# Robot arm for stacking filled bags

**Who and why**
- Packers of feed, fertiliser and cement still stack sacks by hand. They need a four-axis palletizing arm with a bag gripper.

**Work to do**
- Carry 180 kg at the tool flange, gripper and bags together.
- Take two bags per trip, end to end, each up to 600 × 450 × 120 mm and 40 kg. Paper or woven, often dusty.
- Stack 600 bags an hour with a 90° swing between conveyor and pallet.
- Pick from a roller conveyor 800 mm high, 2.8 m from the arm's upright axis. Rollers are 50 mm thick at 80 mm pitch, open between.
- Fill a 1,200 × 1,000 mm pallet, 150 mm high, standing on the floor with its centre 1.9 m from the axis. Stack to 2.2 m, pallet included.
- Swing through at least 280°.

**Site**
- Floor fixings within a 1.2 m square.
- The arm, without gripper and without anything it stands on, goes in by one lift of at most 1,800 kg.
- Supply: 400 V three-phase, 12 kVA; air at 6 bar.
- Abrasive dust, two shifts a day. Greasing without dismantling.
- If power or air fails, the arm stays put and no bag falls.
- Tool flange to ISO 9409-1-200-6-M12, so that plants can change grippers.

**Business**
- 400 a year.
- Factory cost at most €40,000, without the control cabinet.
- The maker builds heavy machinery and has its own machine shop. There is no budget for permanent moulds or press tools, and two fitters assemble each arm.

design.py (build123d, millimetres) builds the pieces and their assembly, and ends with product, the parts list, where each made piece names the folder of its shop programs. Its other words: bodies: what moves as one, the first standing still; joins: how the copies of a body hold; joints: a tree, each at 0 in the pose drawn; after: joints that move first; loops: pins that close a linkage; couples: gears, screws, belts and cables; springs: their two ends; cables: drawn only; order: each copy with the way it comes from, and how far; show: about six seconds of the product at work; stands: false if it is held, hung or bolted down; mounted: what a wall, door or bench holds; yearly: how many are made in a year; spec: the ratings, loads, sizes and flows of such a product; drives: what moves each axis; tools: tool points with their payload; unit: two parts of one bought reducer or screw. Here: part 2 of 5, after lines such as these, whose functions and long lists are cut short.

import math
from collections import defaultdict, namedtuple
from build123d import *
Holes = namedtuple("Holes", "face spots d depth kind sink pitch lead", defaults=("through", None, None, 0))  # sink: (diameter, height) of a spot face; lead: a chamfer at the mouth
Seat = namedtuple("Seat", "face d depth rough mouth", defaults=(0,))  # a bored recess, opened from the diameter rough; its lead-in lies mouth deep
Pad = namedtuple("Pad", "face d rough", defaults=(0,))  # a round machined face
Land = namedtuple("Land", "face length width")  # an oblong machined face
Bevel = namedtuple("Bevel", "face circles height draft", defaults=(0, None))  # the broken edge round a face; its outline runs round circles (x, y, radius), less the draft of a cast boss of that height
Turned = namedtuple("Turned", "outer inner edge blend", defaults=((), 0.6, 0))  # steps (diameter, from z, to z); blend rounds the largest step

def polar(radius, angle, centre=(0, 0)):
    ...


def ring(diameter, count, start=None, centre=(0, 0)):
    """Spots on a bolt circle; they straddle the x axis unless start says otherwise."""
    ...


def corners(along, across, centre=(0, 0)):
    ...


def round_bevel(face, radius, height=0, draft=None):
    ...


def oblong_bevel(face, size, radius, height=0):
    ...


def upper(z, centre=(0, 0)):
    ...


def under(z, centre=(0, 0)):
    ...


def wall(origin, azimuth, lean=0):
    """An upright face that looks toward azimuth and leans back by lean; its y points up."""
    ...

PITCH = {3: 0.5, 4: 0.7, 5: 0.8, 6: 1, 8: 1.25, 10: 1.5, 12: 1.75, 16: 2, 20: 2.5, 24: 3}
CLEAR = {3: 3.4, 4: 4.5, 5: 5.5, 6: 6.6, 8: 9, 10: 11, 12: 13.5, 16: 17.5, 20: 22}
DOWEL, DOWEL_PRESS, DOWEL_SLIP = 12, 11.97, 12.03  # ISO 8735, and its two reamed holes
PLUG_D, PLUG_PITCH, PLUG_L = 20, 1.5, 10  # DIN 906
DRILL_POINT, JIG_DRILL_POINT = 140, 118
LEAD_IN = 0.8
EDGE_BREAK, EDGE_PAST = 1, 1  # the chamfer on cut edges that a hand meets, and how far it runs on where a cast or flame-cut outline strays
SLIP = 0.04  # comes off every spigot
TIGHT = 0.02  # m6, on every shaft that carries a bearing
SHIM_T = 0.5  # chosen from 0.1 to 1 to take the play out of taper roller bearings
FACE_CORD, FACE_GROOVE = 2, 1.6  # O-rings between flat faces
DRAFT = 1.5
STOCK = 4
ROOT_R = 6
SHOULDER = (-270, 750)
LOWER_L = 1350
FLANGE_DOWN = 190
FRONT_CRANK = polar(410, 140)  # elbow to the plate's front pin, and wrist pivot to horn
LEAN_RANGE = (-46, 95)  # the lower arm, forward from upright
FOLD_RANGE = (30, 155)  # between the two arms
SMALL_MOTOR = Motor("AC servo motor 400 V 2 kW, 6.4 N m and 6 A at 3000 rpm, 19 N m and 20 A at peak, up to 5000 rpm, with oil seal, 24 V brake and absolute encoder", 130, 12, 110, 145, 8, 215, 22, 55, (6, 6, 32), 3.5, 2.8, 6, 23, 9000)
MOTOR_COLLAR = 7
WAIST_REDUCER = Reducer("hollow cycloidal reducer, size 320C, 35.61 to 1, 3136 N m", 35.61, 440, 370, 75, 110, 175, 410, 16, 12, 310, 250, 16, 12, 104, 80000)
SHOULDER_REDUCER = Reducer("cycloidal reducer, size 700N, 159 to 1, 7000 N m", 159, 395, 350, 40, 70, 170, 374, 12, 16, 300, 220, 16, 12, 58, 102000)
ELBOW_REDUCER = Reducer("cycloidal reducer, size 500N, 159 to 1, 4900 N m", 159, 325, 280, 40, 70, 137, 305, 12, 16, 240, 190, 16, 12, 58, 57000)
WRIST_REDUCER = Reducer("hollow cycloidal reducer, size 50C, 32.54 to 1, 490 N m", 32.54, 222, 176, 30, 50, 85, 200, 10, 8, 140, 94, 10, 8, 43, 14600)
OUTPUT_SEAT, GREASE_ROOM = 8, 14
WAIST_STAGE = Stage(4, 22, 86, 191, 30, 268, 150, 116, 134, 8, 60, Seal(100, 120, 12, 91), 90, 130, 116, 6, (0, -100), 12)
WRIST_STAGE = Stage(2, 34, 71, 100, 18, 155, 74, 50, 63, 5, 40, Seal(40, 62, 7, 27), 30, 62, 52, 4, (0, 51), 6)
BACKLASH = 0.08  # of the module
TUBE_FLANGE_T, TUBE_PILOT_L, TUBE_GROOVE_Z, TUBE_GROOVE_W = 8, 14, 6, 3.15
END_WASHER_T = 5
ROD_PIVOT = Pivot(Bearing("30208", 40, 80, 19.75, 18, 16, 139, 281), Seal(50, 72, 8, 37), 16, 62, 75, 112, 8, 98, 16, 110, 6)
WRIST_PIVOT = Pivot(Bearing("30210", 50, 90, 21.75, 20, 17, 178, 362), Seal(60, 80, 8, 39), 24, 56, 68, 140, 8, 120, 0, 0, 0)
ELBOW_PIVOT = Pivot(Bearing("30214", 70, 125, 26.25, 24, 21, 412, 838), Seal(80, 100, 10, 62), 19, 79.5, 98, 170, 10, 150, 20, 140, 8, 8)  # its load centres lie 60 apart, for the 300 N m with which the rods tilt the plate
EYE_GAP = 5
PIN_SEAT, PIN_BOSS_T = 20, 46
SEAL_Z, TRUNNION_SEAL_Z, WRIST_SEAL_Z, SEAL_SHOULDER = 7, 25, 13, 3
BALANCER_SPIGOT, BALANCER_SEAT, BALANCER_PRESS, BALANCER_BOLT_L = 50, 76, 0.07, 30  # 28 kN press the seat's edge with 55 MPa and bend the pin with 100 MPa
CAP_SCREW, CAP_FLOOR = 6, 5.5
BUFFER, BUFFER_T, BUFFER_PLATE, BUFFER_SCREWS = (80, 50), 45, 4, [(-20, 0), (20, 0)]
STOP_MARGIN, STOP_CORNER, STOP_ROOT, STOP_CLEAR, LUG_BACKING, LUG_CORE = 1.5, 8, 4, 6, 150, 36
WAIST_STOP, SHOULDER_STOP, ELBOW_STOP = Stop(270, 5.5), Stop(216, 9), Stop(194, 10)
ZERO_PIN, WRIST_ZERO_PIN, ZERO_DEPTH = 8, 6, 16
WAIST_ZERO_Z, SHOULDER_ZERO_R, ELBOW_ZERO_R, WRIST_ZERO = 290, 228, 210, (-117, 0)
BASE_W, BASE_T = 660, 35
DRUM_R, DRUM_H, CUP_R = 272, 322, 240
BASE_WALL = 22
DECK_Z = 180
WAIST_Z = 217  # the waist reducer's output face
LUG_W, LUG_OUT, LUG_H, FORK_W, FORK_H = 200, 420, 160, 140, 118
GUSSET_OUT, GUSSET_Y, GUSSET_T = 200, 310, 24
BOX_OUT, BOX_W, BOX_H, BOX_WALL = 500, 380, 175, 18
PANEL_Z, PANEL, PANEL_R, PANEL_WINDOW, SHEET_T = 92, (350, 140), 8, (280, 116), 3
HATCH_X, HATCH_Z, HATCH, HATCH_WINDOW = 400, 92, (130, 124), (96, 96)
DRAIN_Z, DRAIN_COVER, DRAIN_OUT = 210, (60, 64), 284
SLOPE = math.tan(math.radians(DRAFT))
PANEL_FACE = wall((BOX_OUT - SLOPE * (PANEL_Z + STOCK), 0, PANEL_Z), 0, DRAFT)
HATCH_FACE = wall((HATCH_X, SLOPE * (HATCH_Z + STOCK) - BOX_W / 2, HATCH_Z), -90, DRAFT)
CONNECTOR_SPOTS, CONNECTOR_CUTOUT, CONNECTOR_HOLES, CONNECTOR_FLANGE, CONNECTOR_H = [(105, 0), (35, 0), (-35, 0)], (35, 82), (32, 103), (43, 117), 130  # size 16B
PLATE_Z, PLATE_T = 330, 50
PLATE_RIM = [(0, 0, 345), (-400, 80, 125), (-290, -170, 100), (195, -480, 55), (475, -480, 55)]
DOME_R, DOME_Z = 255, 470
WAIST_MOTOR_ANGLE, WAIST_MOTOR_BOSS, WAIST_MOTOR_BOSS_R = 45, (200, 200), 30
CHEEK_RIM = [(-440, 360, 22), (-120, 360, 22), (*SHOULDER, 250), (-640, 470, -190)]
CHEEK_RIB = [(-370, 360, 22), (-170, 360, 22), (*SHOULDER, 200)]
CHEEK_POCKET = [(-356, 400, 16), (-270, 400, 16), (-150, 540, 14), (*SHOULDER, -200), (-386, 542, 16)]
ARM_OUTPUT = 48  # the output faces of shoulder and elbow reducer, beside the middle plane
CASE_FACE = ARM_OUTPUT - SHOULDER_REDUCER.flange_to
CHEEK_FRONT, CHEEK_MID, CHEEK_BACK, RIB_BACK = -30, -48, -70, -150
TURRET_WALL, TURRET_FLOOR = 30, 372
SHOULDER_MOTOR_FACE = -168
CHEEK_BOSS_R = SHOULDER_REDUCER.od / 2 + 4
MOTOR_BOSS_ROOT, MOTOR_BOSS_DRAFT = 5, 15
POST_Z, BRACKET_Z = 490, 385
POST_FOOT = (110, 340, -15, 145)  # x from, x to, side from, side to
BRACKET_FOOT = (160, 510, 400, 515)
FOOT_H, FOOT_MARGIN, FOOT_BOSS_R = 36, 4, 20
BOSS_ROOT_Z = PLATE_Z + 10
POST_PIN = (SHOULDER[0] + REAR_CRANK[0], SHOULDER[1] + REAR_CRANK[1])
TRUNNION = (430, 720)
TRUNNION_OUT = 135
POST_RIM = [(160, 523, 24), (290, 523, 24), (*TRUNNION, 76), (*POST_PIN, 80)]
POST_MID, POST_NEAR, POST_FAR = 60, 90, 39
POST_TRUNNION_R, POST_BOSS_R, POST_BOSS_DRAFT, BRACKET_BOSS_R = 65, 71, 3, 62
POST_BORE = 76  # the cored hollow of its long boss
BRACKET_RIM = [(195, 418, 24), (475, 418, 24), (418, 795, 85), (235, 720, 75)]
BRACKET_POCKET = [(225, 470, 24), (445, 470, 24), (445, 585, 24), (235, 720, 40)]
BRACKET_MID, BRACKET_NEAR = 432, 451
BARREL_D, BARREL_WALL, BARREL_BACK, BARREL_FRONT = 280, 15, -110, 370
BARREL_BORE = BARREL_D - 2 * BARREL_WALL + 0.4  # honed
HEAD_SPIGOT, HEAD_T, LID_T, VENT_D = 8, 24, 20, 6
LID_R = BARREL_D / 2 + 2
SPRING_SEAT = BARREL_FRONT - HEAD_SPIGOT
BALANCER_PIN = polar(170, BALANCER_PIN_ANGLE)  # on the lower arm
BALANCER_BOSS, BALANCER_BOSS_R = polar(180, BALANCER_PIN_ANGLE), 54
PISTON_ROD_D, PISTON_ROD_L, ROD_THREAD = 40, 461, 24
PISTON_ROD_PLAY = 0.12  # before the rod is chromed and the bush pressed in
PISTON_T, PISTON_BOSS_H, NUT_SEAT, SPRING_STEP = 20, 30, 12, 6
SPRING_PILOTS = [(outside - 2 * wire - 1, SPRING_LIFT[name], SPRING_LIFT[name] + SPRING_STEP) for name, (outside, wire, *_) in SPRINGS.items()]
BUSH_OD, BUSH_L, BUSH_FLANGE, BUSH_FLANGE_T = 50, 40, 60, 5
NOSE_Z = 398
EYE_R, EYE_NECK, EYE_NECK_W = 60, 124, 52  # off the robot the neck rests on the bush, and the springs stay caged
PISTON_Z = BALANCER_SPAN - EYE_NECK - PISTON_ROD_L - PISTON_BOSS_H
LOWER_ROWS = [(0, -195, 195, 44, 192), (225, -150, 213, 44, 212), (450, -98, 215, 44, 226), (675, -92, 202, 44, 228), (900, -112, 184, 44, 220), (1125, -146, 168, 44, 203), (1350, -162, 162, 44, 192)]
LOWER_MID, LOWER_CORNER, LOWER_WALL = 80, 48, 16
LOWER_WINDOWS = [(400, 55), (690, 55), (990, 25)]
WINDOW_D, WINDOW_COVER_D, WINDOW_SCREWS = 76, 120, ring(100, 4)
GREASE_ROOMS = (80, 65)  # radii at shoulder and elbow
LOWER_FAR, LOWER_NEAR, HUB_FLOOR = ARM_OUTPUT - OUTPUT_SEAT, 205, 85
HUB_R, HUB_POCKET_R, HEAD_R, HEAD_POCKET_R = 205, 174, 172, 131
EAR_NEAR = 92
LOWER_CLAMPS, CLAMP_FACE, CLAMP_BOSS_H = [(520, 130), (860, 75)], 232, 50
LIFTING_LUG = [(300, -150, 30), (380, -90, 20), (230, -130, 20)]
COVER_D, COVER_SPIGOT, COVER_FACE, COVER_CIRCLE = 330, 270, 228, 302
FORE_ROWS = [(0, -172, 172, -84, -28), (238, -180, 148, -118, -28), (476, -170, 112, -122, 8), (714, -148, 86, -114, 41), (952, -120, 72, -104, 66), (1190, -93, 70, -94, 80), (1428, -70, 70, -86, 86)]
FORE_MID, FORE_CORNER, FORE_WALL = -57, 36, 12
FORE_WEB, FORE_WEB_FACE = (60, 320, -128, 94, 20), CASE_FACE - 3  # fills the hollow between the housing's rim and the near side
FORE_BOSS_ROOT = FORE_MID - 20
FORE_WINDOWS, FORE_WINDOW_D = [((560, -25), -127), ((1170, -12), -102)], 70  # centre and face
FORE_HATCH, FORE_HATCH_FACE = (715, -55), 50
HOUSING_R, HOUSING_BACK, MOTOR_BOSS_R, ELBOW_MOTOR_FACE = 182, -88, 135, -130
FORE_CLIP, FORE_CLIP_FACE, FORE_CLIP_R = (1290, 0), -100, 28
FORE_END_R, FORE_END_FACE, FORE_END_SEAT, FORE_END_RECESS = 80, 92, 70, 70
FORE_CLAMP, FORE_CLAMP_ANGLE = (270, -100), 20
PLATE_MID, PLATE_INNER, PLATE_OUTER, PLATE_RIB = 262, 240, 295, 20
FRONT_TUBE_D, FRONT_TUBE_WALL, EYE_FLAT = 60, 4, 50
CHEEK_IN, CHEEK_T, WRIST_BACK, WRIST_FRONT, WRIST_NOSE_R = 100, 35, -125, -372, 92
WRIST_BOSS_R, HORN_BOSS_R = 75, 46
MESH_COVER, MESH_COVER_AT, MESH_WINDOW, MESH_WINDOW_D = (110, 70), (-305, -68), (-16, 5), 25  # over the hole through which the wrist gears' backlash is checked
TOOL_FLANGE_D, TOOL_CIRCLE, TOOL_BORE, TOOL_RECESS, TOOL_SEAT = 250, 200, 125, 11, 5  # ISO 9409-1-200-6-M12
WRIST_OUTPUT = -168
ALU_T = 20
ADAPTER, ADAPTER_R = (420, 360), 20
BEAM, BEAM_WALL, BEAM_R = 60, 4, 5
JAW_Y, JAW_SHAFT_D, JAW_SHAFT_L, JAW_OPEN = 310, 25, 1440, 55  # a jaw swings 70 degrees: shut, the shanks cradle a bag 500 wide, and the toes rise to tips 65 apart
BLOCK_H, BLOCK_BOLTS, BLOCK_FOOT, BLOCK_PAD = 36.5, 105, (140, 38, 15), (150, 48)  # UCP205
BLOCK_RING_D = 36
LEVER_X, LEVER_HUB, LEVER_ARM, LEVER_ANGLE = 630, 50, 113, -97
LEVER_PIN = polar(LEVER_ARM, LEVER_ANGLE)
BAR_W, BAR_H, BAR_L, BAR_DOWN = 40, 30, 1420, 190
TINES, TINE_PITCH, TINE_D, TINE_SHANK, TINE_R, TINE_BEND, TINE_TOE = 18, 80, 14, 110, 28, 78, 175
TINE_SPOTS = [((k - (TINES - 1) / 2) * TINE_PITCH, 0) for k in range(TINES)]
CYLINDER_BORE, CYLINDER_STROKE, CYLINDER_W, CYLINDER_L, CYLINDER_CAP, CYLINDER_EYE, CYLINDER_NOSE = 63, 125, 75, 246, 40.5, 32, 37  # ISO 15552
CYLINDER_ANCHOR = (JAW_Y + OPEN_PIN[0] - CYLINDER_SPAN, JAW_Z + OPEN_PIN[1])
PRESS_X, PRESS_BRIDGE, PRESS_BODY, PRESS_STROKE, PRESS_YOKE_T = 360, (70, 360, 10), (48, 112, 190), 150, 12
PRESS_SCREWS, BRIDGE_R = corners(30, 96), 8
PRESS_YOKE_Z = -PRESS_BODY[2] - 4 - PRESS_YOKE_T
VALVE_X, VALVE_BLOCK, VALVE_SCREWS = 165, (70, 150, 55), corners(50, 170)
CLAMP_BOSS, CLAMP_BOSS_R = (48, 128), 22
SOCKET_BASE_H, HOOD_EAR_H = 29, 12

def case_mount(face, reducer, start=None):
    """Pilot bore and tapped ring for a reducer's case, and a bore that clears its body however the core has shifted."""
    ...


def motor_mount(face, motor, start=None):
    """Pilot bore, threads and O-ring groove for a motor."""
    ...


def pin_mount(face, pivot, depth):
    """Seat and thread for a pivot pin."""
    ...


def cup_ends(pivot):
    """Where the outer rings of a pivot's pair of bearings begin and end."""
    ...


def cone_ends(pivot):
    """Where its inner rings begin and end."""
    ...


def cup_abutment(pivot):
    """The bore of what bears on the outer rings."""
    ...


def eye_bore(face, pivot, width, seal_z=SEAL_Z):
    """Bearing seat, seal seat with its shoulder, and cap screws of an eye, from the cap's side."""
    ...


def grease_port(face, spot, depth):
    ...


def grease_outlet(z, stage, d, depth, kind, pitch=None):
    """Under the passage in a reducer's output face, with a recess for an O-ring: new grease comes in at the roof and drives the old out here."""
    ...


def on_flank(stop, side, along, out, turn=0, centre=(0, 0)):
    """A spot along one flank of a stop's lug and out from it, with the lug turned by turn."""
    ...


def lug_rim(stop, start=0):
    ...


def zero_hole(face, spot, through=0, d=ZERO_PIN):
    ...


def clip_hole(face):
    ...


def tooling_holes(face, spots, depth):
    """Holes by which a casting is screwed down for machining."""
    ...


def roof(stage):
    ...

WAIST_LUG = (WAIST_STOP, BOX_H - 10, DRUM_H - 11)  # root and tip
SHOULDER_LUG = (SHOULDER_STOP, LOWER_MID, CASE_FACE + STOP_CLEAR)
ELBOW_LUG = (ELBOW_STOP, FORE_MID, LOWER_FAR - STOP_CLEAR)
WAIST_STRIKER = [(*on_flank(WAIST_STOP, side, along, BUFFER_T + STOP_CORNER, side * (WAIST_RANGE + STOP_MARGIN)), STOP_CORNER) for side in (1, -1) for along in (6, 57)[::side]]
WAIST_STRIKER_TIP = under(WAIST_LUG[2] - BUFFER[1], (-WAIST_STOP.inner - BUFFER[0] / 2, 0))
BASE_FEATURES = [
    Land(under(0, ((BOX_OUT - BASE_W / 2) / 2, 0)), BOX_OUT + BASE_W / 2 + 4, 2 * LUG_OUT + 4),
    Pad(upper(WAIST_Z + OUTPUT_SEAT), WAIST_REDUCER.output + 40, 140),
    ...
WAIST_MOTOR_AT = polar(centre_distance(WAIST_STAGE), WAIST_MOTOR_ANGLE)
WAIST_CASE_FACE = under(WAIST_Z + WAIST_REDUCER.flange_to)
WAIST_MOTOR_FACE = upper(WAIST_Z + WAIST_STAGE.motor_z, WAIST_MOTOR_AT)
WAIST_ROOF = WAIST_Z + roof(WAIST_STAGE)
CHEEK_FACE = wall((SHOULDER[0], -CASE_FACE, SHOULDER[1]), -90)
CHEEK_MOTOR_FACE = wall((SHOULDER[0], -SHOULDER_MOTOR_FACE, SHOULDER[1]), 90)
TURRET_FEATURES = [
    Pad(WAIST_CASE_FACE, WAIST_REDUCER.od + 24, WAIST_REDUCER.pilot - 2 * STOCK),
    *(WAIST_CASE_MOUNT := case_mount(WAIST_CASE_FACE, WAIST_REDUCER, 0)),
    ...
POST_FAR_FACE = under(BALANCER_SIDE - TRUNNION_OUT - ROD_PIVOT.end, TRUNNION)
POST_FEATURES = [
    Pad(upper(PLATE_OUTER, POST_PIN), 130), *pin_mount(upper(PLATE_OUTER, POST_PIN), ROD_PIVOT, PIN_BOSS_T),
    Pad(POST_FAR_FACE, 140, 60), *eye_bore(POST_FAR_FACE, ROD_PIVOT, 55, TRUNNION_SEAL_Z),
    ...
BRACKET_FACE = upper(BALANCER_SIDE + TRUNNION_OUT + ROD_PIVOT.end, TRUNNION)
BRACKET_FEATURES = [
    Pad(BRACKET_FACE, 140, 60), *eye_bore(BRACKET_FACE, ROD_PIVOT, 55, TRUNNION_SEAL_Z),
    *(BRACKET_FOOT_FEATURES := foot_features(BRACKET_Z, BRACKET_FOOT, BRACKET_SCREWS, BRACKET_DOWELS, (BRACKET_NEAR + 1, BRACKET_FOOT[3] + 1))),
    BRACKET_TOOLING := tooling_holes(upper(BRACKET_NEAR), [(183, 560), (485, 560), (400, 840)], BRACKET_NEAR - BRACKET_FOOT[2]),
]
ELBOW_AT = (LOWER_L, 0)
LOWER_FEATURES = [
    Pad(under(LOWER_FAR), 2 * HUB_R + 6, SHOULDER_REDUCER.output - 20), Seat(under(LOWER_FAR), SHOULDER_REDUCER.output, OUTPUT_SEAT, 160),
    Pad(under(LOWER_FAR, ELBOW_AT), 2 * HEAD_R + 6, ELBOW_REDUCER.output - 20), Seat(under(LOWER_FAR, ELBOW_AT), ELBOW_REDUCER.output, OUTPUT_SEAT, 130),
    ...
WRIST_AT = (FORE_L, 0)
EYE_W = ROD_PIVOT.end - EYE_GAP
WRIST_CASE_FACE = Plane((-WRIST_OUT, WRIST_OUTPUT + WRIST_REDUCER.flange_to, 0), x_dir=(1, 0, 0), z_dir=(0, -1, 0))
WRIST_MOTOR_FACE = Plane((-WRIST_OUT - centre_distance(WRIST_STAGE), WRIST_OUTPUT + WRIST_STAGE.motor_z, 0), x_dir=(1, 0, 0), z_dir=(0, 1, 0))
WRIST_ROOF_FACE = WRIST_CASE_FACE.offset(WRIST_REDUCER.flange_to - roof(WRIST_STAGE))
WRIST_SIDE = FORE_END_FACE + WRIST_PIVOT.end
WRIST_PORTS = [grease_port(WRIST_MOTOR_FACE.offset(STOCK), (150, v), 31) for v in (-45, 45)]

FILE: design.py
WRIST_FEATURES = [
    *[feature for face in (upper(WRIST_SIDE), under(-WRIST_SIDE)) for feature in (Pad(face, 156, 68), *eye_bore(face, WRIST_PIVOT, WRIST_SIDE - CHEEK_IN, WRIST_SEAL_Z))],
    Pad(upper(WRIST_SIDE, FRONT_CRANK), 96), *pin_mount(upper(WRIST_SIDE, FRONT_CRANK), ROD_PIVOT, PIN_BOSS_T),
    Pad(WRIST_CASE_FACE, WRIST_REDUCER.od + 8, WRIST_REDUCER.pilot - 2 * STOCK),
    *(WRIST_CASE_MOUNT := case_mount(WRIST_CASE_FACE, WRIST_REDUCER)),
    Seat(WRIST_ROOF_FACE, WRIST_STAGE.seal.od, WRIST_STAGE.seal.width + 2, WRIST_STAGE.seal.shaft + 6),
    Pad(WRIST_MOTOR_FACE, 176, 80),
    *(WRIST_MOTOR_MOUNT := motor_mount(WRIST_MOTOR_FACE, SMALL_MOTOR)),
    *(WRIST_TOOLING := [tooling_holes(upper(CHEEK_IN + CHEEK_T), [(-100, -70), (-110, 30), (-330, 140), (-250, 90)], CHEEK_T), tooling_holes(under(-CHEEK_IN - CHEEK_T), [(-100, 70), (-110, -30)], CHEEK_T)]),
    WRIST_CLIP_HOLE := clip_hole(under(-CHEEK_IN - CHEEK_T, (-160, -10)).rotated((0, 0, 225))),
    MESH_COVER_SCREWS := Holes(upper(CHEEK_IN + CHEEK_T, MESH_COVER_AT), corners(90, 50), 5, 11, "tapped"),
    Holes(MESH_COVER_SCREWS.face, [MESH_WINDOW], MESH_WINDOW_D, CHEEK_T + 4),
    zero_hole(WRIST_CASE_FACE, WRIST_ZERO, d=WRIST_ZERO_PIN)._replace(kind="reamed", sink=(14, 6)),
    *WRIST_PORTS,
    *(round_bevel(face, radius, WRIST_SIDE - CHEEK_IN) for face, radius in ((upper(WRIST_SIDE), WRIST_BOSS_R), (under(-WRIST_SIDE), WRIST_BOSS_R), (upper(WRIST_SIDE, FRONT_CRANK), HORN_BOSS_R))),
]

TOOL_T = FLANGE_DOWN + WRIST_OUTPUT
TOOL_SCREWS, TOOL_DOWEL = ring(TOOL_CIRCLE, 6), [(TOOL_CIRCLE / 2, 0)]
TOOL_FLANGE = Turned([(TOOL_FLANGE_D, 0, TOOL_T + TOOL_SEAT)], [(TOOL_BORE, 0, TOOL_RECESS), (66, TOOL_RECESS, TOOL_T), (WRIST_REDUCER.output, TOOL_T, TOOL_T + TOOL_SEAT)], LEAD_IN)
TOOL_FLANGE_HOLES = [
    TOOL_OUTPUT_HOLES := Holes(under(TOOL_RECESS), ring(WRIST_REDUCER.output_circle, WRIST_REDUCER.output_count), CLEAR[10], TOOL_T - TOOL_RECESS),
    Holes(under(0), TOOL_SCREWS, 12, TOOL_T + TOOL_SEAT, "tapped through"), Holes(under(0), TOOL_DOWEL, DOWEL_PRESS, TOOL_T + TOOL_SEAT, "reamed through"),
    zero_hole(under(0), WRIST_ZERO, TOOL_T + TOOL_SEAT, WRIST_ZERO_PIN),
    WRIST_OUTLET := grease_outlet(TOOL_T, WRIST_STAGE, 10, TOOL_T - TOOL_RECESS - FACE_GROOVE, "tapped through", 1),
]
CENTRING_RING = Turned([(TOOL_BORE - SLIP, -TOOL_RECESS, TOOL_RECESS - 0.5)], [(113, -TOOL_RECESS, TOOL_RECESS - 0.5)])

COVER_T = COVER_FACE - LOWER_NEAR
HEAD_COVER = Turned([(130, -50, -COVER_T - 5), (COVER_SPIGOT - SLIP, -COVER_T - 5, -COVER_T), (COVER_D, -COVER_T, 0)], (), LEAD_IN, 3)
HEAD_COVER_FEATURES = [*pin_mount(upper(0), ELBOW_PIVOT, 50), HEAD_COVER_SCREWS := Holes(upper(-11), ring(COVER_CIRCLE, 8), CLEAR[10], COVER_T - 11, sink=(18, 11))]

FRONT_EYE = Turned([(2 * EYE_R, -EYE_W / 2, EYE_W / 2)], [(65, -EYE_W / 2, EYE_W / 2)], LEAD_IN)

BARREL_HEAD = Turned(
    [*((d, SPRING_SEAT - high, SPRING_SEAT - low) for d, low, high in SPRING_PILOTS[::-1]), (BARREL_BORE - 0.5, SPRING_SEAT, BARREL_FRONT), (BARREL_D - 2, BARREL_FRONT, BARREL_FRONT + HEAD_T), (76, BARREL_FRONT + HEAD_T, NOSE_Z)],
    [(BUSH_OD, SPRING_SEAT - SPRING_PILOTS[-1][2], NOSE_Z)], LEAD_IN, 12)
BARREL_HOLES = [
    LID_SCREWS := Holes(under(BARREL_BACK), ring(BARREL_D - BARREL_WALL, 12), 8, 18, "tapped"),
    *[Holes(wall((0, side * BARREL_D / 2, 0), side * 90), [(0, 0)], ROD_PIVOT.seal.shaft, BARREL_WALL + 4) for side in (1, -1)],
    BARREL_PORT := grease_port(wall((-BARREL_D / 2, 0, PISTON_Z - PISTON_T / 2), 180), (0, 0), BARREL_WALL),  # on top, over the piston's rim
]
# A jacking screw M20 x 1.5 in place of the lid's plug pushes the piston rod out, so that the eye is pinned and unpinned without load
LID_HOLES = [
    JACK_THREAD := Holes(upper(LID_T), [(0, 0)], PLUG_D, LID_T, "tapped through", pitch=PLUG_PITCH),
    Holes(upper(LID_T), LID_SCREWS.spots, CLEAR[LID_SCREWS.d], LID_T), Holes(upper(LID_T), [(110, 0)], VENT_D, LID_T),
]
LID_BEVELS = [round_bevel(face, LID_R) for face in (under(0), upper(LID_T))]
TRUNNION_SHOULDER = ROD_PIVOT.back - ROD_PIVOT.bearing.width
TRUNNION_STUB = Turned([(ROD_PIVOT.seal.shaft, BARREL_BORE / 2 + 1.8 - TRUNNION_OUT, TRUNNION_SHOULDER), (ROD_PIVOT.bearing.bore + TIGHT, TRUNNION_SHOULDER, ROD_PIVOT.back - 2)], (), 1)
PISTON = Turned([(BARREL_BORE - 0.4, -PISTON_T, 0), *SPRING_PILOTS[:-1], (*SPRING_PILOTS[-1][:2], PISTON_BOSS_H)], [(ROD_THREAD + 0.5, -PISTON_T, PISTON_BOSS_H)], LEAD_IN)
PISTON_FEATURES = [Seat(under(-PISTON_T), 60, PISTON_T + NUT_SEAT, ROD_THREAD), Holes(under(-PISTON_T), [(45, 0)], 2 * VENT_D, PISTON_T + PISTON_BOSS_H)]
PISTON_ROD = Turned([(ROD_THREAD, -50, 0), (PISTON_ROD_D - PISTON_ROD_PLAY, 0, PISTON_ROD_L), (ROD_THREAD, PISTON_ROD_L, PISTON_ROD_L + 36)], (), 2)
THREAD_RELIEF = (19.6, 5)

ADAPTER_FEATURES = [
    Seat(upper(ALU_T), TOOL_BORE, TOOL_RECESS, 113),
    ADAPTER_SCREWS := Holes(under(0), TOOL_SCREWS, CLEAR[12], ALU_T),
    Holes(under(0), TOOL_DOWEL, DOWEL_SLIP, ALU_T, "reamed through"),
    Holes(under(0), [WRIST_ZERO], CLEAR[8], ALU_T),
    VALVE_HOLES := Holes(under(0, (VALVE_X, 0)), VALVE_SCREWS, 5, ALU_T, "tapped through"),
    *(ADAPTER_BEVELS := [oblong_bevel(face, ADAPTER, ADAPTER_R) for face in (under(0), upper(ALU_T))]),
]
BLOCK_PAD_HOLES = Holes(under(0), [(-BLOCK_BOLTS / 2, 0), (BLOCK_BOLTS / 2, 0)], 10, ALU_T, "tapped through")
LUG_HOLE = Holes(upper(ALU_T), [CYLINDER_ANCHOR], 12, ALU_T, "tapped through")
FORK_OUT = BAR_W / 2 + 14
LEVER_HOLES = [
    Holes(upper(ALU_T), [(0, 0)], JAW_SHAFT_D, ALU_T, "reamed through", lead=LEAD_IN), Holes(upper(ALU_T), [LEVER_PIN], 12, ALU_T, "tapped through"),
    LEVER_CROSS_PIN := Holes(wall((LEVER_HUB / 2, 0, ALU_T / 2), 0), [(0, 0)], 8, LEVER_HUB + 4),
    LEVER_BOLT := Holes(wall((FORK_OUT, -BAR_DOWN, ALU_T / 2), 0), [(0, 0)], CLEAR[8], 2 * FORK_OUT),
]
LEVER_SPOTS = [(side * (LEVER_X + ALU_T / 2), 0) for side in (1, -1)]
JAW_SHAFT_HOLES = Holes(Plane((JAW_SHAFT_D / 2, 0, 0), x_dir=(0, 0, 1), z_dir=(1, 0, 0)), LEVER_SPOTS, 8, JAW_SHAFT_D)
BAR_SIDE = Plane((BAR_W / 2, 0, 0), x_dir=(0, 0, 1), z_dir=(1, 0, 0))
JAW_BAR_HOLES = [
    Holes(Plane((0, BAR_H / 2, 0), x_dir=(0, 0, 1), z_dir=(0, 1, 0)), TINE_SPOTS, TINE_D + 0.03, BAR_H, "reamed through"),
    Holes(BAR_SIDE, LEVER_SPOTS, CLEAR[8], BAR_W),
    TINE_SCREWS := Holes(BAR_SIDE, TINE_SPOTS, CLEAR[6], BAR_W / 2 - 4),
]
TINE_THREAD = Holes(wall((TINE_D / 2, -BAR_H / 2, 0), 0), [(0, 0)], 6, TINE_D, "tapped through")  # its screw draws the tine tight against the bore
SPINE_VENT = Holes(wall((0, -BEAM / 2, 0), -90), [(0, 0)], 5, BEAM_WALL)
BLOCK_GRUB = Holes(wall((0, -BLOCK_RING_D / 2, 19), -90), [(0, 0)], 6, (BLOCK_RING_D - JAW_SHAFT_D) / 2, "tapped through")
BRIDGE_BEVELS = [oblong_bevel(face, PRESS_BRIDGE, BRIDGE_R) for face in (under(0), upper(PRESS_BRIDGE[2]))]
PRESS_THREADS = Holes(upper(0), PRESS_SCREWS, 8, 17, "tapped")
YOKE_THREADS = Holes(under(PRESS_YOKE_Z), PRESS_SCREWS, 8, PRESS_YOKE_T, "tapped through")
PRESS_PLATE_HOLES = Holes(under(0), PRESS_SCREWS, CLEAR[8], SHEET_T)
PRESS_PORTS = [wall((-PRESS_BODY[0] / 2, y, z), 180) for y, z in ((-12, -120), (12, -145))]
JAW_PORTS = [Plane((x, CYLINDER_W / 2, 0), x_dir=(0, 0, -1), z_dir=(0, 1, 0)) for x in (CYLINDER_EYE + CYLINDER_CAP / 2, CYLINDER_EYE + CYLINDER_L - CYLINDER_CAP / 2)]

CONNECTOR_SCREWS = Holes(upper(SHEET_T), [spot for centre in CONNECTOR_SPOTS for spot in corners(*CONNECTOR_HOLES, centre)], CLEAR[4], SHEET_T)
PANEL_BEVEL = oblong_bevel(upper(SHEET_T), PANEL, PANEL_R)
HOOD_THREADS = Holes(upper(SOCKET_BASE_H), [(0, -40), (0, 40)], 6, 11, "tapped")
FRONT_TUBE_VENT = Holes(wall((FRONT_TUBE_D / 2, 0, 60), 0), [(0, 0)], 4, FRONT_TUBE_WALL)
WRIST_SHAFT_END = FORE_END_FACE + WRIST_PIVOT.back - 2
WRIST_COLLAR_END = FORE_END_FACE + WRIST_PIVOT.back - WRIST_PIVOT.bearing.width
WRIST_SHAFT = Turned([(WRIST_PIVOT.bearing.bore + TIGHT, -WRIST_SHAFT_END, -FORE_END_SEAT), (WRIST_PIVOT.bearing.bore + 0.08, -FORE_END_SEAT, FORE_END_SEAT),
                      (WRIST_PIVOT.seal.shaft, FORE_END_SEAT, WRIST_COLLAR_END), (WRIST_PIVOT.bearing.bore + TIGHT, WRIST_COLLAR_END, WRIST_SHAFT_END)], (), 1)
WRIST_SPACER_ENDS = (FORE_END_SEAT - FORE_END_FACE, WRIST_PIVOT.back - WRIST_PIVOT.bearing.width)
WRIST_SPACER = Turned([(WRIST_PIVOT.seal.shaft, *WRIST_SPACER_ENDS)], [(WRIST_PIVOT.bearing.bore + 0.1, *WRIST_SPACER_ENDS)])


def pin_steps(pivot):
    """The washer clamps the inner rings, then seats on the pin's tip, which takes the rest of the bolt's preload."""
    (collar, top), d = cone_ends(pivot), pivot.bearing.bore
    tip = top - 0.1
    return Turned([(d - SLIP / 2, 2 - PIN_SEAT, 0), (pivot.seal.od - 2 * SEAL_SHOULDER - 2, 0, EYE_GAP - 1), (pivot.seal.shaft, EYE_GAP - 1, collar), (d + TIGHT, collar, tip)], [(CLEAR[pivot.bolt], 2 - PIN_SEAT, tip)], 1)


BALANCER_STUB = Turned([(BALANCER_SPIGOT + BALANCER_PRESS, 1 - BALANCER_SEAT, 0), *pin_steps(ROD_PIVOT).outer[1:]], (), 1)
BALANCER_STUB_THREAD = Holes(upper(BALANCER_STUB.outer[-1][2]), [(0, 0)], ROD_PIVOT.bolt, BALANCER_BOLT_L - 2, "tapped")


def spacer_steps(pivot):
    low, high = cone_ends(pivot)[0] + pivot.bearing.inner_width, cone_ends(pivot)[1] - pivot.bearing.inner_width
    return Turned([(pivot.seal.shaft + 2, low, high)], [(pivot.bearing.bore + 0.2, low, high)], 0.3)


def cup_spacer_steps(pivot):
    """Matched to the spacer between the inner rings for 0.03 of preload."""
    low = pivot.shoulder + pivot.bearing.width
    return Turned([(pivot.bearing.od - 0.2, low, low + pivot.apart)], [(pivot.bearing.od - 18, low, low + pivot.apart)], 0.3)


def clamp_washer_steps(pivot):
    low = cone_ends(pivot)[1]
    return Turned([(pivot.seal.shaft, low, low + pivot.washer_t)], [(CLEAR[pivot.bolt], low, low + pivot.washer_t)], 0.3)


def cap_steps(pivot):
    low, top = cup_ends(pivot)[1] + SHIM_T, pivot.end + pivot.cap_t
    return Turned([(pivot.bearing.od - 0.1, low, pivot.end), (pivot.cap_d, pivot.end, top)], [(cup_abutment(pivot), low, top - CAP_FLOOR)], LEAD_IN)


def cap_port(pivot):
    return grease_port(upper(pivot.end + pivot.cap_t), (0, 0), CAP_FLOOR)


def cap_holes(pivot):
    return Holes(upper(pivot.end + pivot.cap_t), ring(pivot.cap_circle, 4), CLEAR[CAP_SCREW], pivot.cap_t)


def tube_steps(stage, reducer):
    top = roof(stage) + 30
    return Turned([(stage.tube_flange, -TUBE_FLANGE_T, 0), (reducer.bore - SLIP, 0, TUBE_PILOT_L), (stage.seal.shaft, TUBE_PILOT_L, top)], [(stage.tube_bore, -TUBE_FLANGE_T, top)])


def tube_groove(stage):
    """For the O-ring in a cable tube's pilot: diameter, from z, to z."""
    return stage.seal.shaft, TUBE_GROOVE_Z, TUBE_GROOVE_Z + TUBE_GROOVE_W


def tube_holes(stage):
    return Holes(under(-TUBE_FLANGE_T), ring(stage.tube_circle, 4), CLEAR[stage.tube_screw], TUBE_FLANGE_T)


def gear_web(stage):
    """The screws' heads lie sunk in the rest of a centre gear's width."""
    return stage.width * 2 / 3


def gear_steps(stage):
    return Turned([(stage.module * (stage.gear_teeth + 2), 0, stage.width)], [(stage.spigot, 0, gear_web(stage)), (stage.sleeve + 2, gear_web(stage), stage.width)], 0.5)


def gear_holes(stage):
    return Holes(upper(gear_web(stage)), ring(stage.circle, 6), CLEAR[stage.screw], gear_web(stage))


def pinion_steps(stage, motor):
    """In the motor's coordinates; the teeth stand a little past the centre gear's on both sides."""
    low, high = -motor.shaft_length - 1, stage.z + stage.width + 2 - stage.motor_z
    return Turned([(stage.module * (stage.pinion_teeth + 2), low, high), (stage.hub, high, -MOTOR_COLLAR)], [(motor.shaft, low, -MOTOR_COLLAR)], 0.5)


def end_washer_steps(motor):
    return Turned([(motor.shaft + 13, 0, END_WASHER_T)], [(CLEAR[motor.end_screw], 0, END_WASHER_T)], 0.3)


# Modelling helpers

STANDING = (Align.CENTER, Align.CENTER, Align.MIN)
HANGING = (Align.CENTER, Align.CENTER, Align.MAX)


def rim(circles, inset=0):
    """The outline that runs anticlockwise round circles (x, y, radius); a negative radius makes a hollow bend."""
    circles = [(Vector(x, y), r - inset) for x, y, r in circles]
    runs = []
    for (a, ra), (b, rb) in zip(circles, circles[1:] + circles[:1]):
        heading = math.atan2((b - a).Y, (b - a).X) + math.asin((ra - rb) / (b - a).length)
        outward = Vector(math.sin(heading), -math.cos(heading))
        runs.append((a + outward * ra, b + outward * rb))
    edges = []
    for (start, end), (following, _) in zip(runs, runs[1:] + runs[:1]):
        edges += [Edge.make_line(start, end), Edge.make_tangent_arc(end, end - start, following)]
    return Face(Wire(edges))


def disc(radius, centre=(0, 0)):
    return Face(Wire.make_circle(radius, upper(0, centre)))


def oblong(x0, x1, y0, y1, radius):
    return rim([(x, y, radius) for x, y in corners(x1 - x0 - 2 * radius, y1 - y0 - 2 * radius, ((x0 + x1) / 2, (y0 + y1) / 2))])


def drafted(outline, start, end, edge=0, draft=DRAFT):
    """A cast block that narrows from z = start to z = end, with its far edge rounded."""
    block = Solid.extrude_taper(Pos(0, 0, start) * (outline if (outline.normal_at().Z > 0) == (end > start) else -outline), (0, 0, end - start), draft)
    return block.fillet(edge, block.faces().sort_by(Axis.Z)[-1 if end > start else 0].edges()) if edge else block


def slab(outline, low, parting, high, edge=0):
    """A cast block that narrows both ways from its parting."""
    return [drafted(outline, parting, low, edge), drafted(outline, parting, high, edge)]


def creases(casting, block):
    """The sharp inside corners of a casting that run along a block of it."""
    normals = defaultdict(list)
    for face in casting.faces():
        for edge in face.edges():
            normals[edge].append(face.normal_at(edge @ 0.5))
    turns = {edge: pair[0] - pair[-1] for edge, pair in normals.items()}
    return [edge for edge, turn in turns.items() if turn.length > 0.2 and block.distance_to(edge @ 0.5) < 0.01 and casting.is_inside(edge @ 0.5 + turn.normalized() * 0.3)]


def blend_in(block, radius=ROOT_R):
    """Adds a block to the casting that is being built, and rounds the corners where they meet."""
    block = add(block)
    fillet(creases(solid(), block), radius)


def beam_section(row, parting, corner, inset):
    """A rounded box section across x, widest at the parting."""
    x, y0, y1, z0, z1 = row[0], row[1] + inset, row[2] - inset, row[3] + inset, row[4] - inset
    edges = []
    for z, near, far in ((z1, y1, y0), (z0, y0, y1)):
        way, high = math.copysign(1, z - parting), abs(z - parting)
        r = min(corner - inset, high - 6)
        lean = way * SLOPE * (high - r)
        points = [Vector(x, y, h) for y, h in ((near, parting), (near - lean, z - way * r), (near - lean - way * r, z), (far + lean + way * r, z), (far + lean, z - way * r), (far, parting))]
        edges += [Edge.make_line(*points[:2]), Edge.make_tangent_arc(points[1], (0, 0, way), points[2]), Edge.make_line(*points[2:4]), Edge.make_tangent_arc(points[3], (0, -way, 0), points[4]), Edge.make_line(*points[4:])]
    return Wire(edges)


def beam(rows, parting, corner, inset=0):
    return Solid.make_loft([beam_section(row, parting, corner, inset) for row in rows])


def rod(d, start, end, centre=(0, 0), face=Plane.XY):
    return Solid.make_cylinder(d / 2, abs(end - start), Plane(face.location * Pos(*centre, min(start, end))))


def spun(points):
    """The solid swept about z by the outline through points (radius, z)."""
    return Solid.revolve(Face(Wire.make_polygon([(r, 0, z) for r, z in points])), 360, Axis.Z)


def drill_size(holes):
    """Diameter and full depth of the drilled hole."""
    if holes.kind.startswith("tapped"):
        pitch = holes.pitch or PITCH[holes.d]
        return round(holes.d - pitch + 0.01, 1), holes.depth + (1 if "through" in holes.kind else 3 * pitch)
    if holes.kind.startswith("reamed"):
        return round(holes.d) - (0.2 if holes.d < 13 else 0.5), holes.depth + (1 if "through" in holes.kind else 0.2 if "jig" in holes.kind else 2)
    return holes.d, holes.depth + 1


def bevel_foot(bevel):
    """The circles round which the foot of an edge's chamfer runs, just outside the metal."""
    return [(x, y, r - math.tan(math.radians(bevel.draft or DRAFT)) * bevel.height + EDGE_PAST) for x, y, r in bevel.circles]


def cutter(feature):
    """What one hole, seat, face or broken edge takes away, with z = 0 at its face."""
    if isinstance(feature, Bevel):
        circles, depth = bevel_foot(feature), EDGE_BREAK + EDGE_PAST
        foot = rim(circles) if len(circles) > 1 else disc(circles[0][2])
        return Solid.extrude(Pos(0, 0, -depth) * foot, (0, 0, depth + EDGE_PAST)) - drafted(foot, -depth, EDGE_PAST, draft=45)
    if isinstance(feature, Land):
        return Solid.make_box(feature.length, feature.width, STOCK + 2, upper(0, (-feature.length / 2, -feature.width / 2)))
    r = feature.d / 2
    if isinstance(feature, Pad):
        return rod(feature.d, 0, STOCK + 2)
    if isinstance(feature, Seat):
        return spun([(0, STOCK + 2), (r + LEAD_IN, STOCK + 2), (r + LEAD_IN, -feature.mouth), (r, -feature.mouth - LEAD_IN), (r, -feature.depth), (0, -feature.depth)])
    mouth = [(0, feature.sink[1]), (feature.sink[0] / 2, feature.sink[1]), (feature.sink[0] / 2, 0), (r, 0)] if feature.sink else [(0, 1), (r, 1)]
    if feature.lead:
        mouth = [(0, 1), (r + feature.lead, 1), (r + feature.lead, 0), (r, -feature.lead)]
    if "through" in feature.kind:
        return spun([*mouth, (r, -feature.depth - 1), (0, -feature.depth - 1)])
    (d, depth), tip = drill_size(feature), JIG_DRILL_POINT if "jig" in feature.kind else DRILL_POINT
    return spun([*mouth, (r, -feature.depth), (d / 2, -feature.depth), (d / 2, -depth), (0, -depth - d / 2 / math.tan(math.radians(tip / 2)))])


def spots_of(feature, lift=0):
    return [feature.face.location * Pos(u, v, lift) for u, v in getattr(feature, "spots", [(0, 0)])]


def machine(*features):
    """Cuts the features from the part that is being built."""
    for feature in features:
        add([place * cutter(feature) for place in spots_of(feature)], mode=Mode.SUBTRACT, clean=False)


def contour(steps, edge, side):
    """Corners (radius, z) along turned steps, outside (side 1) or in a bore (-1), with every sharp edge chamfered."""
    points = []
    for k, (d, low, high) in enumerate(steps):
        r = d / 2
        proud_below = k == 0 or side * (d - steps[k - 1][0]) > 2 * edge
        proud_above = k == len(steps) - 1 or side * (d - steps[k + 1][0]) > 2 * edge
        points += [(r - side * edge, low), (r, low + edge)] if proud_below and edge else [(r, low)]
        points += [(r, high - edge), (r - side * edge, high)] if proud_above and edge else [(r, high)]
    return points


def contours(piece):
    """Outside and bore of a turned piece; a drilled bore is left sharp, and a blind one ends square."""
    outside = contour(piece.outer, piece.edge, 1)
    bore = contour(piece.inner, piece.edge * (piece.inner[0][0] > 25), -1) if piece.inner else []
    if bore and bore[-1][1] < outside[-1][1]:
        bore[-2:] = [(piece.inner[-1][0] / 2, piece.inner[-1][2]), (0, piece.inner[-1][2])]
    if piece.blend:
        d, _, high = max(piece.outer)
        k = outside.index((d / 2, high - piece.edge))
        outside[k : k + 2] = [(d / 2, high - piece.blend), (d / 2 - piece.blend, high, piece.blend)]
    return outside, bore


def turned(piece):
    outside, bore = contours(piece)
    points = outside + ([(0, outside[-1][1])] if not bore or bore[-1][0] == 0 else []) + (bore[::-1] or [(0, outside[0][1])])
    edges = []
    for a, b in zip(points, points[1:] + points[:1]):
        start, end = (a[0], 0, a[1]), (b[0], 0, b[1])
        edges.append(Edge.make_tangent_arc(start, (0, 0, 1), end) if len(b) == 3 else Edge.make_line(start, end))
    return Face(Wire(edges))


def make_turned(piece, *features):
    with BuildPart() as part:
        revolve(turned(piece), Axis.Z)
        machine(*features)
    return part.part


def gear_outline(module, teeth):
    """Involute teeth of 20 degrees with rounded roots, one of them on +x."""
    pitch_r = module * teeth / 2
    base_r, root_r, tip_r = pitch_r * math.cos(math.radians(20)), pitch_r - 1.25 * module, pitch_r + module + 0.2
    involute = lambda r: math.degrees(math.tan(a := math.acos(min(base_r / r, 1))) - a)
    half = lambda r: math.degrees((math.pi - BACKLASH) * module / 2 / (2 * pitch_r)) + involute(pitch_r) - involute(r)
    blend, lean = (0.3 + 2.5 / teeth) * module, math.acos(min(base_r / root_r, 1))
    start_r = root_r + blend * (1 - math.sin(lean))
    foot = half(start_r) + math.degrees(blend * math.cos(lean) / root_r)
    radii = [start_r + (tip_r - start_r) * k / 6 for k in range(7)]
    edges = []
    for k in range(teeth):
        middle = 360 * k / teeth
        rising, falling = ([Vector(polar(r, middle + side * half(r))) for r in radii] for side in (-1, 1))
        feet = [Vector(polar(root_r, middle + turn)) for turn in (-foot, foot, 360 / teeth - foot)]
        edges += [Edge.make_spline(rising), Edge.make_line(rising[-1], falling[-1]), Edge.make_spline(falling[::-1]), Edge.make_line(feet[1], feet[2])]
        edges += [Edge.make_tangent_arc(flank[0], flank[0] - flank[1], end) for flank, end in ((rising, feet[0]), (falling, feet[1]))]
    return Face(Wire(edges))


def make_sheet(outline, thickness, *holes):
    """A flat cut piece; holes are (spots, diameter)."""
    with BuildPart() as sheet:
        with BuildSketch():
            add(outline)
            for spots, d in holes:
                with Locations(*spots):
                    Circle(d / 2, mode=Mode.SUBTRACT)
        extrude(amount=thickness)
    return sheet.part


def centred(size, radius):
    return oblong(-size[0] / 2, size[0] / 2, -size[1] / 2, size[1] / 2, radius)


def make_box_tube(width, height, thickness, radius, length, *features):
    with BuildPart() as tube:
        with BuildSketch():
            RectangleRounded(width, height, radius)
            RectangleRounded(width - 2 * thickness, height - 2 * thickness, max(radius - thickness, 0.3), mode=Mode.SUBTRACT)
        extrude(amount=length / 2, both=True)
        machine(*features)
    return tube.part


# Castings: each has its outer form with stock, its cored room, and its machined features

SIDE_VIEW = Plane.XZ.location


def make_casting(form, rooms, features):
    with BuildPart() as casting:
        add(form)
        for room in rooms:
            add(room, mode=Mode.SUBTRACT, clean=False)
        machine(*features)
    return casting.part


def stop_lug(stop, root, tip, start=0):
    """The lug that carries the buffers on its radial flanks."""
    return drafted(rim(lug_rim(stop, start)), root, tip)


def lug_backing(stop, inside, outside):
    """The thick wall behind an arm's lug, and the hollow that the arm's core makes in both."""
    sense, middle = math.copysign(1, outside - inside), stop.inner + BUFFER[0] / 2 + 2
    return rod(LUG_BACKING, inside, outside, (middle - 30, 0)), drafted(disc(LUG_CORE / 2, (middle, 0)), inside - sense * 5, outside - sense * BUFFER[1] / 2, 8)


def striker_rims(stop, angles, centre=(0, 0)):
    """The two buttresses that the buffers meet, just beyond the lug's first and last angle."""
    face = BUFFER_T + STOP_CORNER
    spots = [(STOP_CORNER, face), (BUFFER[0] - STOP_CORNER, face), (BUFFER[0] - 28, face + 45), (-30, face + 80)]
    return [[(*on_flank(stop, side, *spot, angle + side * STOP_MARGIN, centre), STOP_CORNER) for spot in spots[::side]] for side, angle in zip((-1, 1), angles)]


def ear_rim(striker, side, centre):
    """The ear that carries a striker beyond the round of its casting."""
    return rim([*((x, y, r + 2 * STOP_ROOT) for x, y, r in (striker[1:] if side > 0 else striker[:-1])), (*centre, 60)])


SHOULDER_STRIKERS = striker_rims(SHOULDER_STOP, [90 + lean for lean in LEAN_RANGE], SHOULDER)
ELBOW_STRIKERS = striker_rims(ELBOW_STOP, [180 - fold for fold in FOLD_RANGE[::-1]], ELBOW_AT)
ELBOW_STRIKER_MIDDLES = [on_flank(ELBOW_STOP, side, BUFFER[0] / 2, BUFFER_T + 36, 180 - fold + side * STOP_MARGIN, ELBOW_AT) for side, fold in zip((-1, 1), FOLD_RANGE[::-1])]

def base_form():
    with BuildPart() as base:
        add(drafted(centred((BASE_W, BASE_W), 40), -STOCK, BASE_T, 6))
        blend_in(Rot(0, 0, 90) * drafted(disc(DRUM_R), -STOCK, DRUM_H, 6))
        blend_in(drafted(centred((LUG_W, 2 * LUG_OUT), 24), -STOCK, LUG_H, 16))  # fork lugs
        blend_in(drafted(oblong(0, BOX_OUT, -BOX_W / 2, BOX_W / 2, 14), -STOCK, BOX_H, 8))  # connector box
        blend_in(stop_lug(*WAIST_LUG, CUP_R - WAIST_STOP.inner), STOP_ROOT)
        blend_in(drafted(oblong(-52, 52, -DRAIN_OUT, -200, 14), -STOCK, DRAIN_Z + 42, 5))  # drain pad
        for side in (1, -1):  # gussets
            with BuildSketch(upper(BASE_T - 10, (0, side * GUSSET_Y))):
                Rectangle(2 * GUSSET_OUT, GUSSET_T)
            with BuildSketch(upper(LUG_H - 20, (0, side * GUSSET_Y))):
                Rectangle(LUG_W - 14, GUSSET_T - 6)
            loft()
        add(drafted(disc(CUP_R), DRUM_H, WAIST_Z + OUTPUT_SEAT + STOCK, 10, 2), mode=Mode.SUBTRACT)
    return base.part


def base_room():
    """The cable room: the connector box has a floor, and the pedestal's top shuts the drum."""
    with BuildPart() as room:
        add(drafted(disc(DRUM_R - BASE_WALL), -20, DECK_Z, 20))
        add(drafted(oblong(100, BOX_OUT - BASE_WALL, BASE_WALL - BOX_W / 2, BOX_W / 2 - BASE_WALL, 16), BOX_WALL, BOX_H - BOX_WALL, 6))
        add(rod(140, DECK_Z - 10, DRUM_H - 60))
        for face, window in ((PANEL_FACE, PANEL_WINDOW), (HATCH_FACE, HATCH_WINDOW)):
            extrude(face.offset(10) * centred(window, 6), -BASE_WALL - 20)
    return room.part


def fork_pockets():
    """They end at the drum's wall."""
    return [Rot(0, 0, turn) * drafted(oblong(-FORK_W / 2, FORK_W / 2, DRUM_R, LUG_OUT + 40, 28), -20, FORK_H, 20) for turn in (0, 180)]


def make_base():
    return make_casting(base_form(), [base_room(), *fork_pockets()], BASE_FEATURES)


def turret_cheek():
    """The shoulder housing, in side view."""
    with BuildPart() as cheek:
        add(drafted(rim(CHEEK_RIM), CHEEK_MID, CHEEK_FRONT, 8))
        add(drafted(rim(CHEEK_RIM), CHEEK_MID, CHEEK_BACK, 16))
        for side, striker in zip((-1, 1), SHOULDER_STRIKERS):
            add(slab(ear_rim(striker, side, SHOULDER), CHEEK_BACK, CHEEK_MID, CHEEK_FRONT))
            blend_in(drafted(rim(striker), CHEEK_MID, LOWER_FAR - STOP_CLEAR), STOP_ROOT)
        blend_in(drafted(disc(CHEEK_BOSS_R, SHOULDER), CHEEK_MID, CASE_FACE + STOCK), 3)
        add(drafted(rim(CHEEK_RIB), CHEEK_MID, RIB_BACK, 20))
        blend_in(drafted(disc(MOTOR_BOSS_R + MOTOR_BOSS_ROOT, SHOULDER), RIB_BACK + MOTOR_BOSS_ROOT, SHOULDER_MOTOR_FACE - STOCK, draft=MOTOR_BOSS_DRAFT))
        add(drafted(rim(CHEEK_POCKET), RIB_BACK, CHEEK_BACK + 5, 6), mode=Mode.SUBTRACT)
    return SIDE_VIEW * cheek.part


def turret_table():
    with BuildPart() as table:
        add(drafted(rim(PLATE_RIM), PLATE_Z, PLATE_Z + PLATE_T, 12))
        blend_in(drafted(disc(WAIST_REDUCER.od / 2 + 8), PLATE_Z, WAIST_CASE_FACE.origin.Z - STOCK))
        blend_in(drafted(rim(WAIST_STRIKER), PLATE_Z, WAIST_STRIKER_TIP.origin.Z - STOCK), STOP_ROOT)
        blend_in(drafted(disc(DOME_R), BOSS_ROOT_Z, DOME_Z, 30))
        blend_in(Pos(*WAIST_MOTOR_AT) * Rot(0, 0, WAIST_MOTOR_ANGLE) * drafted(centred(WAIST_MOTOR_BOSS, WAIST_MOTOR_BOSS_R), BOSS_ROOT_Z, WAIST_MOTOR_FACE.origin.Z + STOCK))
        for z, (x0, x1, far, near) in ((POST_Z, POST_FOOT), (BRACKET_Z, BRACKET_FOOT)):
            blend_in(drafted(oblong(x0 - FOOT_MARGIN, x1 + FOOT_MARGIN, -near - FOOT_MARGIN, -far + FOOT_MARGIN, FOOT_BOSS_R), BOSS_ROOT_Z, z + STOCK), 3)
    return table.part


def turret_form():
    with BuildPart() as turret:
        add(turret_table())
        add(turret_cheek())
    return turret.part


def turret_rooms():
    """The waist's gear chamber and the shoulder's grease chamber."""
    with BuildPart() as waist:
        add(rod(WAIST_REDUCER.pilot - 2 * STOCK, WAIST_CASE_FACE.origin.Z - STOCK, WAIST_ROOF))
        add(drafted(disc(DOME_R - TURRET_WALL), TURRET_FLOOR, WAIST_ROOF, 12))
        add(Pos(*WAIST_MOTOR_AT) * Rot(0, 0, WAIST_MOTOR_ANGLE) * drafted(centred((150, 150), 20), TURRET_FLOOR, WAIST_ROOF, 8))
        add(drafted(oblong(POST_FOOT[0], POST_FOOT[1] - 24, 24 - POST_FOOT[3], -24 - POST_FOOT[2], 16), TURRET_FLOOR, POST_Z - 44, 8))
        add(rod(WAIST_STAGE.seal.shaft + 6, WAIST_ROOF - 10, DOME_Z))
        add(rod(106, WAIST_Z + WAIST_STAGE.z - 24, WAIST_MOTOR_FACE.origin.Z + STOCK, WAIST_MOTOR_AT))
    with BuildPart() as shoulder:
        add(rod(SHOULDER_REDUCER.pilot - 2 * STOCK, 10, RIB_BACK + 19 - CASE_FACE, face=CHEEK_FACE))
        add(rod(106, 10, -60, face=CHEEK_MOTOR_FACE))
    return [waist.part, shoulder.part]


def make_turret():
    return make_casting(turret_form(), turret_rooms(), TURRET_FEATURES)


def foot_block(z, foot, parting):
    return slab(oblong(foot[0], foot[1], z - STOCK, z + FOOT_H + STOCK, 8), foot[2], parting, foot[3], 4)


def post_form():
    with BuildPart() as post:
        add(slab(rim(POST_RIM), POST_FAR, POST_MID, POST_NEAR, 8))
        blend_in(foot_block(POST_Z, POST_FOOT, POST_MID))
        blend_in(drafted(disc(POST_TRUNNION_R, TRUNNION), POST_MID, POST_FAR_FACE.origin.Z - STOCK), 3)
        blend_in(drafted(disc(POST_BOSS_R, POST_PIN), POST_MID, PLATE_OUTER + STOCK, draft=POST_BOSS_DRAFT), 3)
    return post.part


def post_room():
    return drafted(disc(POST_BORE / 2, POST_PIN), POST_FAR, PLATE_OUTER - PIN_BOSS_T, 10)


def make_rod_post():
    return make_casting(post_form(), [post_room()], POST_FEATURES)


def bracket_form():
    with BuildPart() as bracket:
        add(slab(rim(BRACKET_RIM), BRACKET_FOOT[2], BRACKET_MID, BRACKET_NEAR, 8))
        add(foot_block(BRACKET_Z, BRACKET_FOOT, BRACKET_MID))
        blend_in(drafted(disc(BRACKET_BOSS_R, TRUNNION), BRACKET_MID, BRACKET_FACE.origin.Z + STOCK))
        add(drafted(rim(BRACKET_POCKET), BRACKET_FOOT[2], BRACKET_MID - 6, 8, 5), mode=Mode.SUBTRACT)
    return bracket.part


def make_balancer_bracket():
    return make_casting(bracket_form(), [], BRACKET_FEATURES)


def clamp_boss(centre, start, end, angle=0):
    return Pos(*centre) * Rot(0, 0, angle) * drafted(centred(CLAMP_BOSS, CLAMP_BOSS_R), start, end)


def lower_arm_form():
    with BuildPart() as arm:
        add(beam(LOWER_ROWS, LOWER_MID, LOWER_CORNER))
        add([drafted(disc(HUB_R), LOWER_MID, LOWER_FAR - STOCK), drafted(disc(HUB_R), LOWER_MID, LOWER_NEAR - 5, 14)])
        add(slab(disc(HEAD_R, ELBOW_AT), LOWER_FAR - STOCK, LOWER_MID, LOWER_NEAR + STOCK))
        for ear in (ear_rim(ELBOW_STRIKERS[0], -1, ELBOW_AT), oblong(LOWER_L - 20, LOWER_L + 20, HEAD_R - 30, ELBOW_ZERO_R + 18, 16)):
            blend_in(slab(ear, LOWER_ROWS[0][3], LOWER_MID, EAR_NEAR), STOP_ROOT)
        for lug in (stop_lug(*SHOULDER_LUG[:2], SHOULDER_LUG[2] - STOCK), *(drafted(rim(striker), *SHOULDER_LUG[1:]) for striker in ELBOW_STRIKERS)):
            blend_in(lug, STOP_ROOT)
        blend_in(slab(rim(LIFTING_LUG), LOWER_MID - 20, LOWER_MID, LOWER_MID + 30, 6))
        for spot in LOWER_CLAMPS:
            blend_in(clamp_boss(spot, CLAMP_FACE - CLAMP_BOSS_H, CLAMP_FACE + STOCK))
        add(drafted(disc(HUB_POCKET_R), CLAMP_FACE, HUB_FLOOR + 2, 10, 2), mode=Mode.SUBTRACT)
        add(drafted(disc(HEAD_POCKET_R, ELBOW_AT), LOWER_NEAR + STOCK, HUB_FLOOR + 2, 6, 2), mode=Mode.SUBTRACT)
        add(drafted(disc(BALANCER_BOSS_R, BALANCER_BOSS), LOWER_MID, LOWER_NEAR + STOCK))
        for centre, reducer, radius in zip(((0, 0), ELBOW_AT), (SHOULDER_REDUCER, ELBOW_REDUCER), GREASE_ROOMS):  # output seats, and grease rooms over the input gears
            add(drafted(disc(reducer.output / 2 - STOCK, centre), LOWER_FAR - STOCK, ARM_OUTPUT - STOCK, draft=5), mode=Mode.SUBTRACT)
            add(drafted(disc(radius + 2, centre), LOWER_FAR - STOCK, ARM_OUTPUT + GREASE_ROOM, 6, 5), mode=Mode.SUBTRACT)
    return arm.part


def beam_room(rows, parting, corner, thickness, walls, windows):
    """The cored hollow of an arm between the walls of its hubs and bosses, and the windows that carry its core."""
    with BuildPart() as room:
        add(beam(rows, parting, corner, thickness))
        for block in walls:
            add(block, mode=Mode.SUBTRACT)
        add(windows)
    return room.part


def lower_arm_windows():
    return [drafted(disc(WINDOW_D / 2, centre), LOWER_MID, 0) for centre in LOWER_WINDOWS]


def lower_arm_room():
    backing, hollow = lug_backing(SHOULDER_STOP, LOWER_MID + 4, SHOULDER_LUG[2])
    walls = [rod(2 * HUB_R - 6, 0, CLAMP_FACE), rod(2 * HEAD_R - 4, 0, CLAMP_FACE, ELBOW_AT), backing, rod(LUG_BACKING, 0, LOWER_MID + 4, polar(ELBOW_ZERO_R, 185, ELBOW_AT))]
    return beam_room(LOWER_ROWS, LOWER_MID, LOWER_CORNER, LOWER_WALL, walls, [*lower_arm_windows(), hollow, drafted(disc(LUG_CORE / 2 - 2, ELBOW_STRIKER_MIDDLES[1]), LOWER_MID + 9, 10, 8)])


def balancer_boss_room():
    return drafted(disc(17, BALANCER_PIN), -10, LOWER_NEAR - PIN_BOSS_T)


def ear_room():
    return drafted(disc(LUG_CORE / 2 + 2, ELBOW_STRIKER_MIDDLES[0]), EAR_NEAR + 30, EAR_NEAR - 40, 8)


def make_lower_arm():
    return make_casting(lower_arm_form(), [lower_arm_room(), balancer_boss_room(), ear_room()], LOWER_FEATURES)


def forearm_form():
    with BuildPart() as arm:
        add(beam(FORE_ROWS, FORE_MID, FORE_CORNER))
        with BuildSketch(Plane.XZ) as housing:
            Polygon((0, ELBOW_MOTOR_FACE - STOCK), (MOTOR_BOSS_R, ELBOW_MOTOR_FACE - STOCK), (HOUSING_R - 1, HOUSING_BACK), (HOUSING_R, FORE_MID), (HOUSING_R - 1, CASE_FACE + STOCK), (0, CASE_FACE + STOCK), align=None)
        revolve(axis=Axis.Z)
        add(slab(disc(FORE_END_R, WRIST_AT), -FORE_END_FACE - STOCK, FORE_MID, FORE_END_FACE + STOCK))
        add(drafted(oblong(*FORE_WEB), FORE_MID, FORE_WEB_FACE))
        blend_in(stop_lug(*ELBOW_LUG))
        for centre, face in FORE_WINDOWS:
            blend_in(drafted(disc(FORE_WINDOW_D / 2 + 9, centre), FORE_BOSS_ROOT, face), 3)
        blend_in(drafted(disc(WINDOW_COVER_D / 2 + 3, FORE_HATCH), 0, FORE_HATCH_FACE + STOCK))
        blend_in(drafted(disc(FORE_CLIP_R, FORE_CLIP), FORE_BOSS_ROOT, FORE_CLIP_FACE - STOCK))
        blend_in(clamp_boss(FORE_CLAMP, FORE_BOSS_ROOT, ELBOW_MOTOR_FACE - STOCK, FORE_CLAMP_ANGLE))
    return arm.part


def forearm_windows():
    return [*(drafted(disc(FORE_WINDOW_D / 2 + SLOPE * (FORE_MID - face), centre), FORE_MID, -160) for centre, face in FORE_WINDOWS), drafted(disc(WINDOW_D / 2, FORE_HATCH), 0, FORE_HATCH_FACE + 40)]
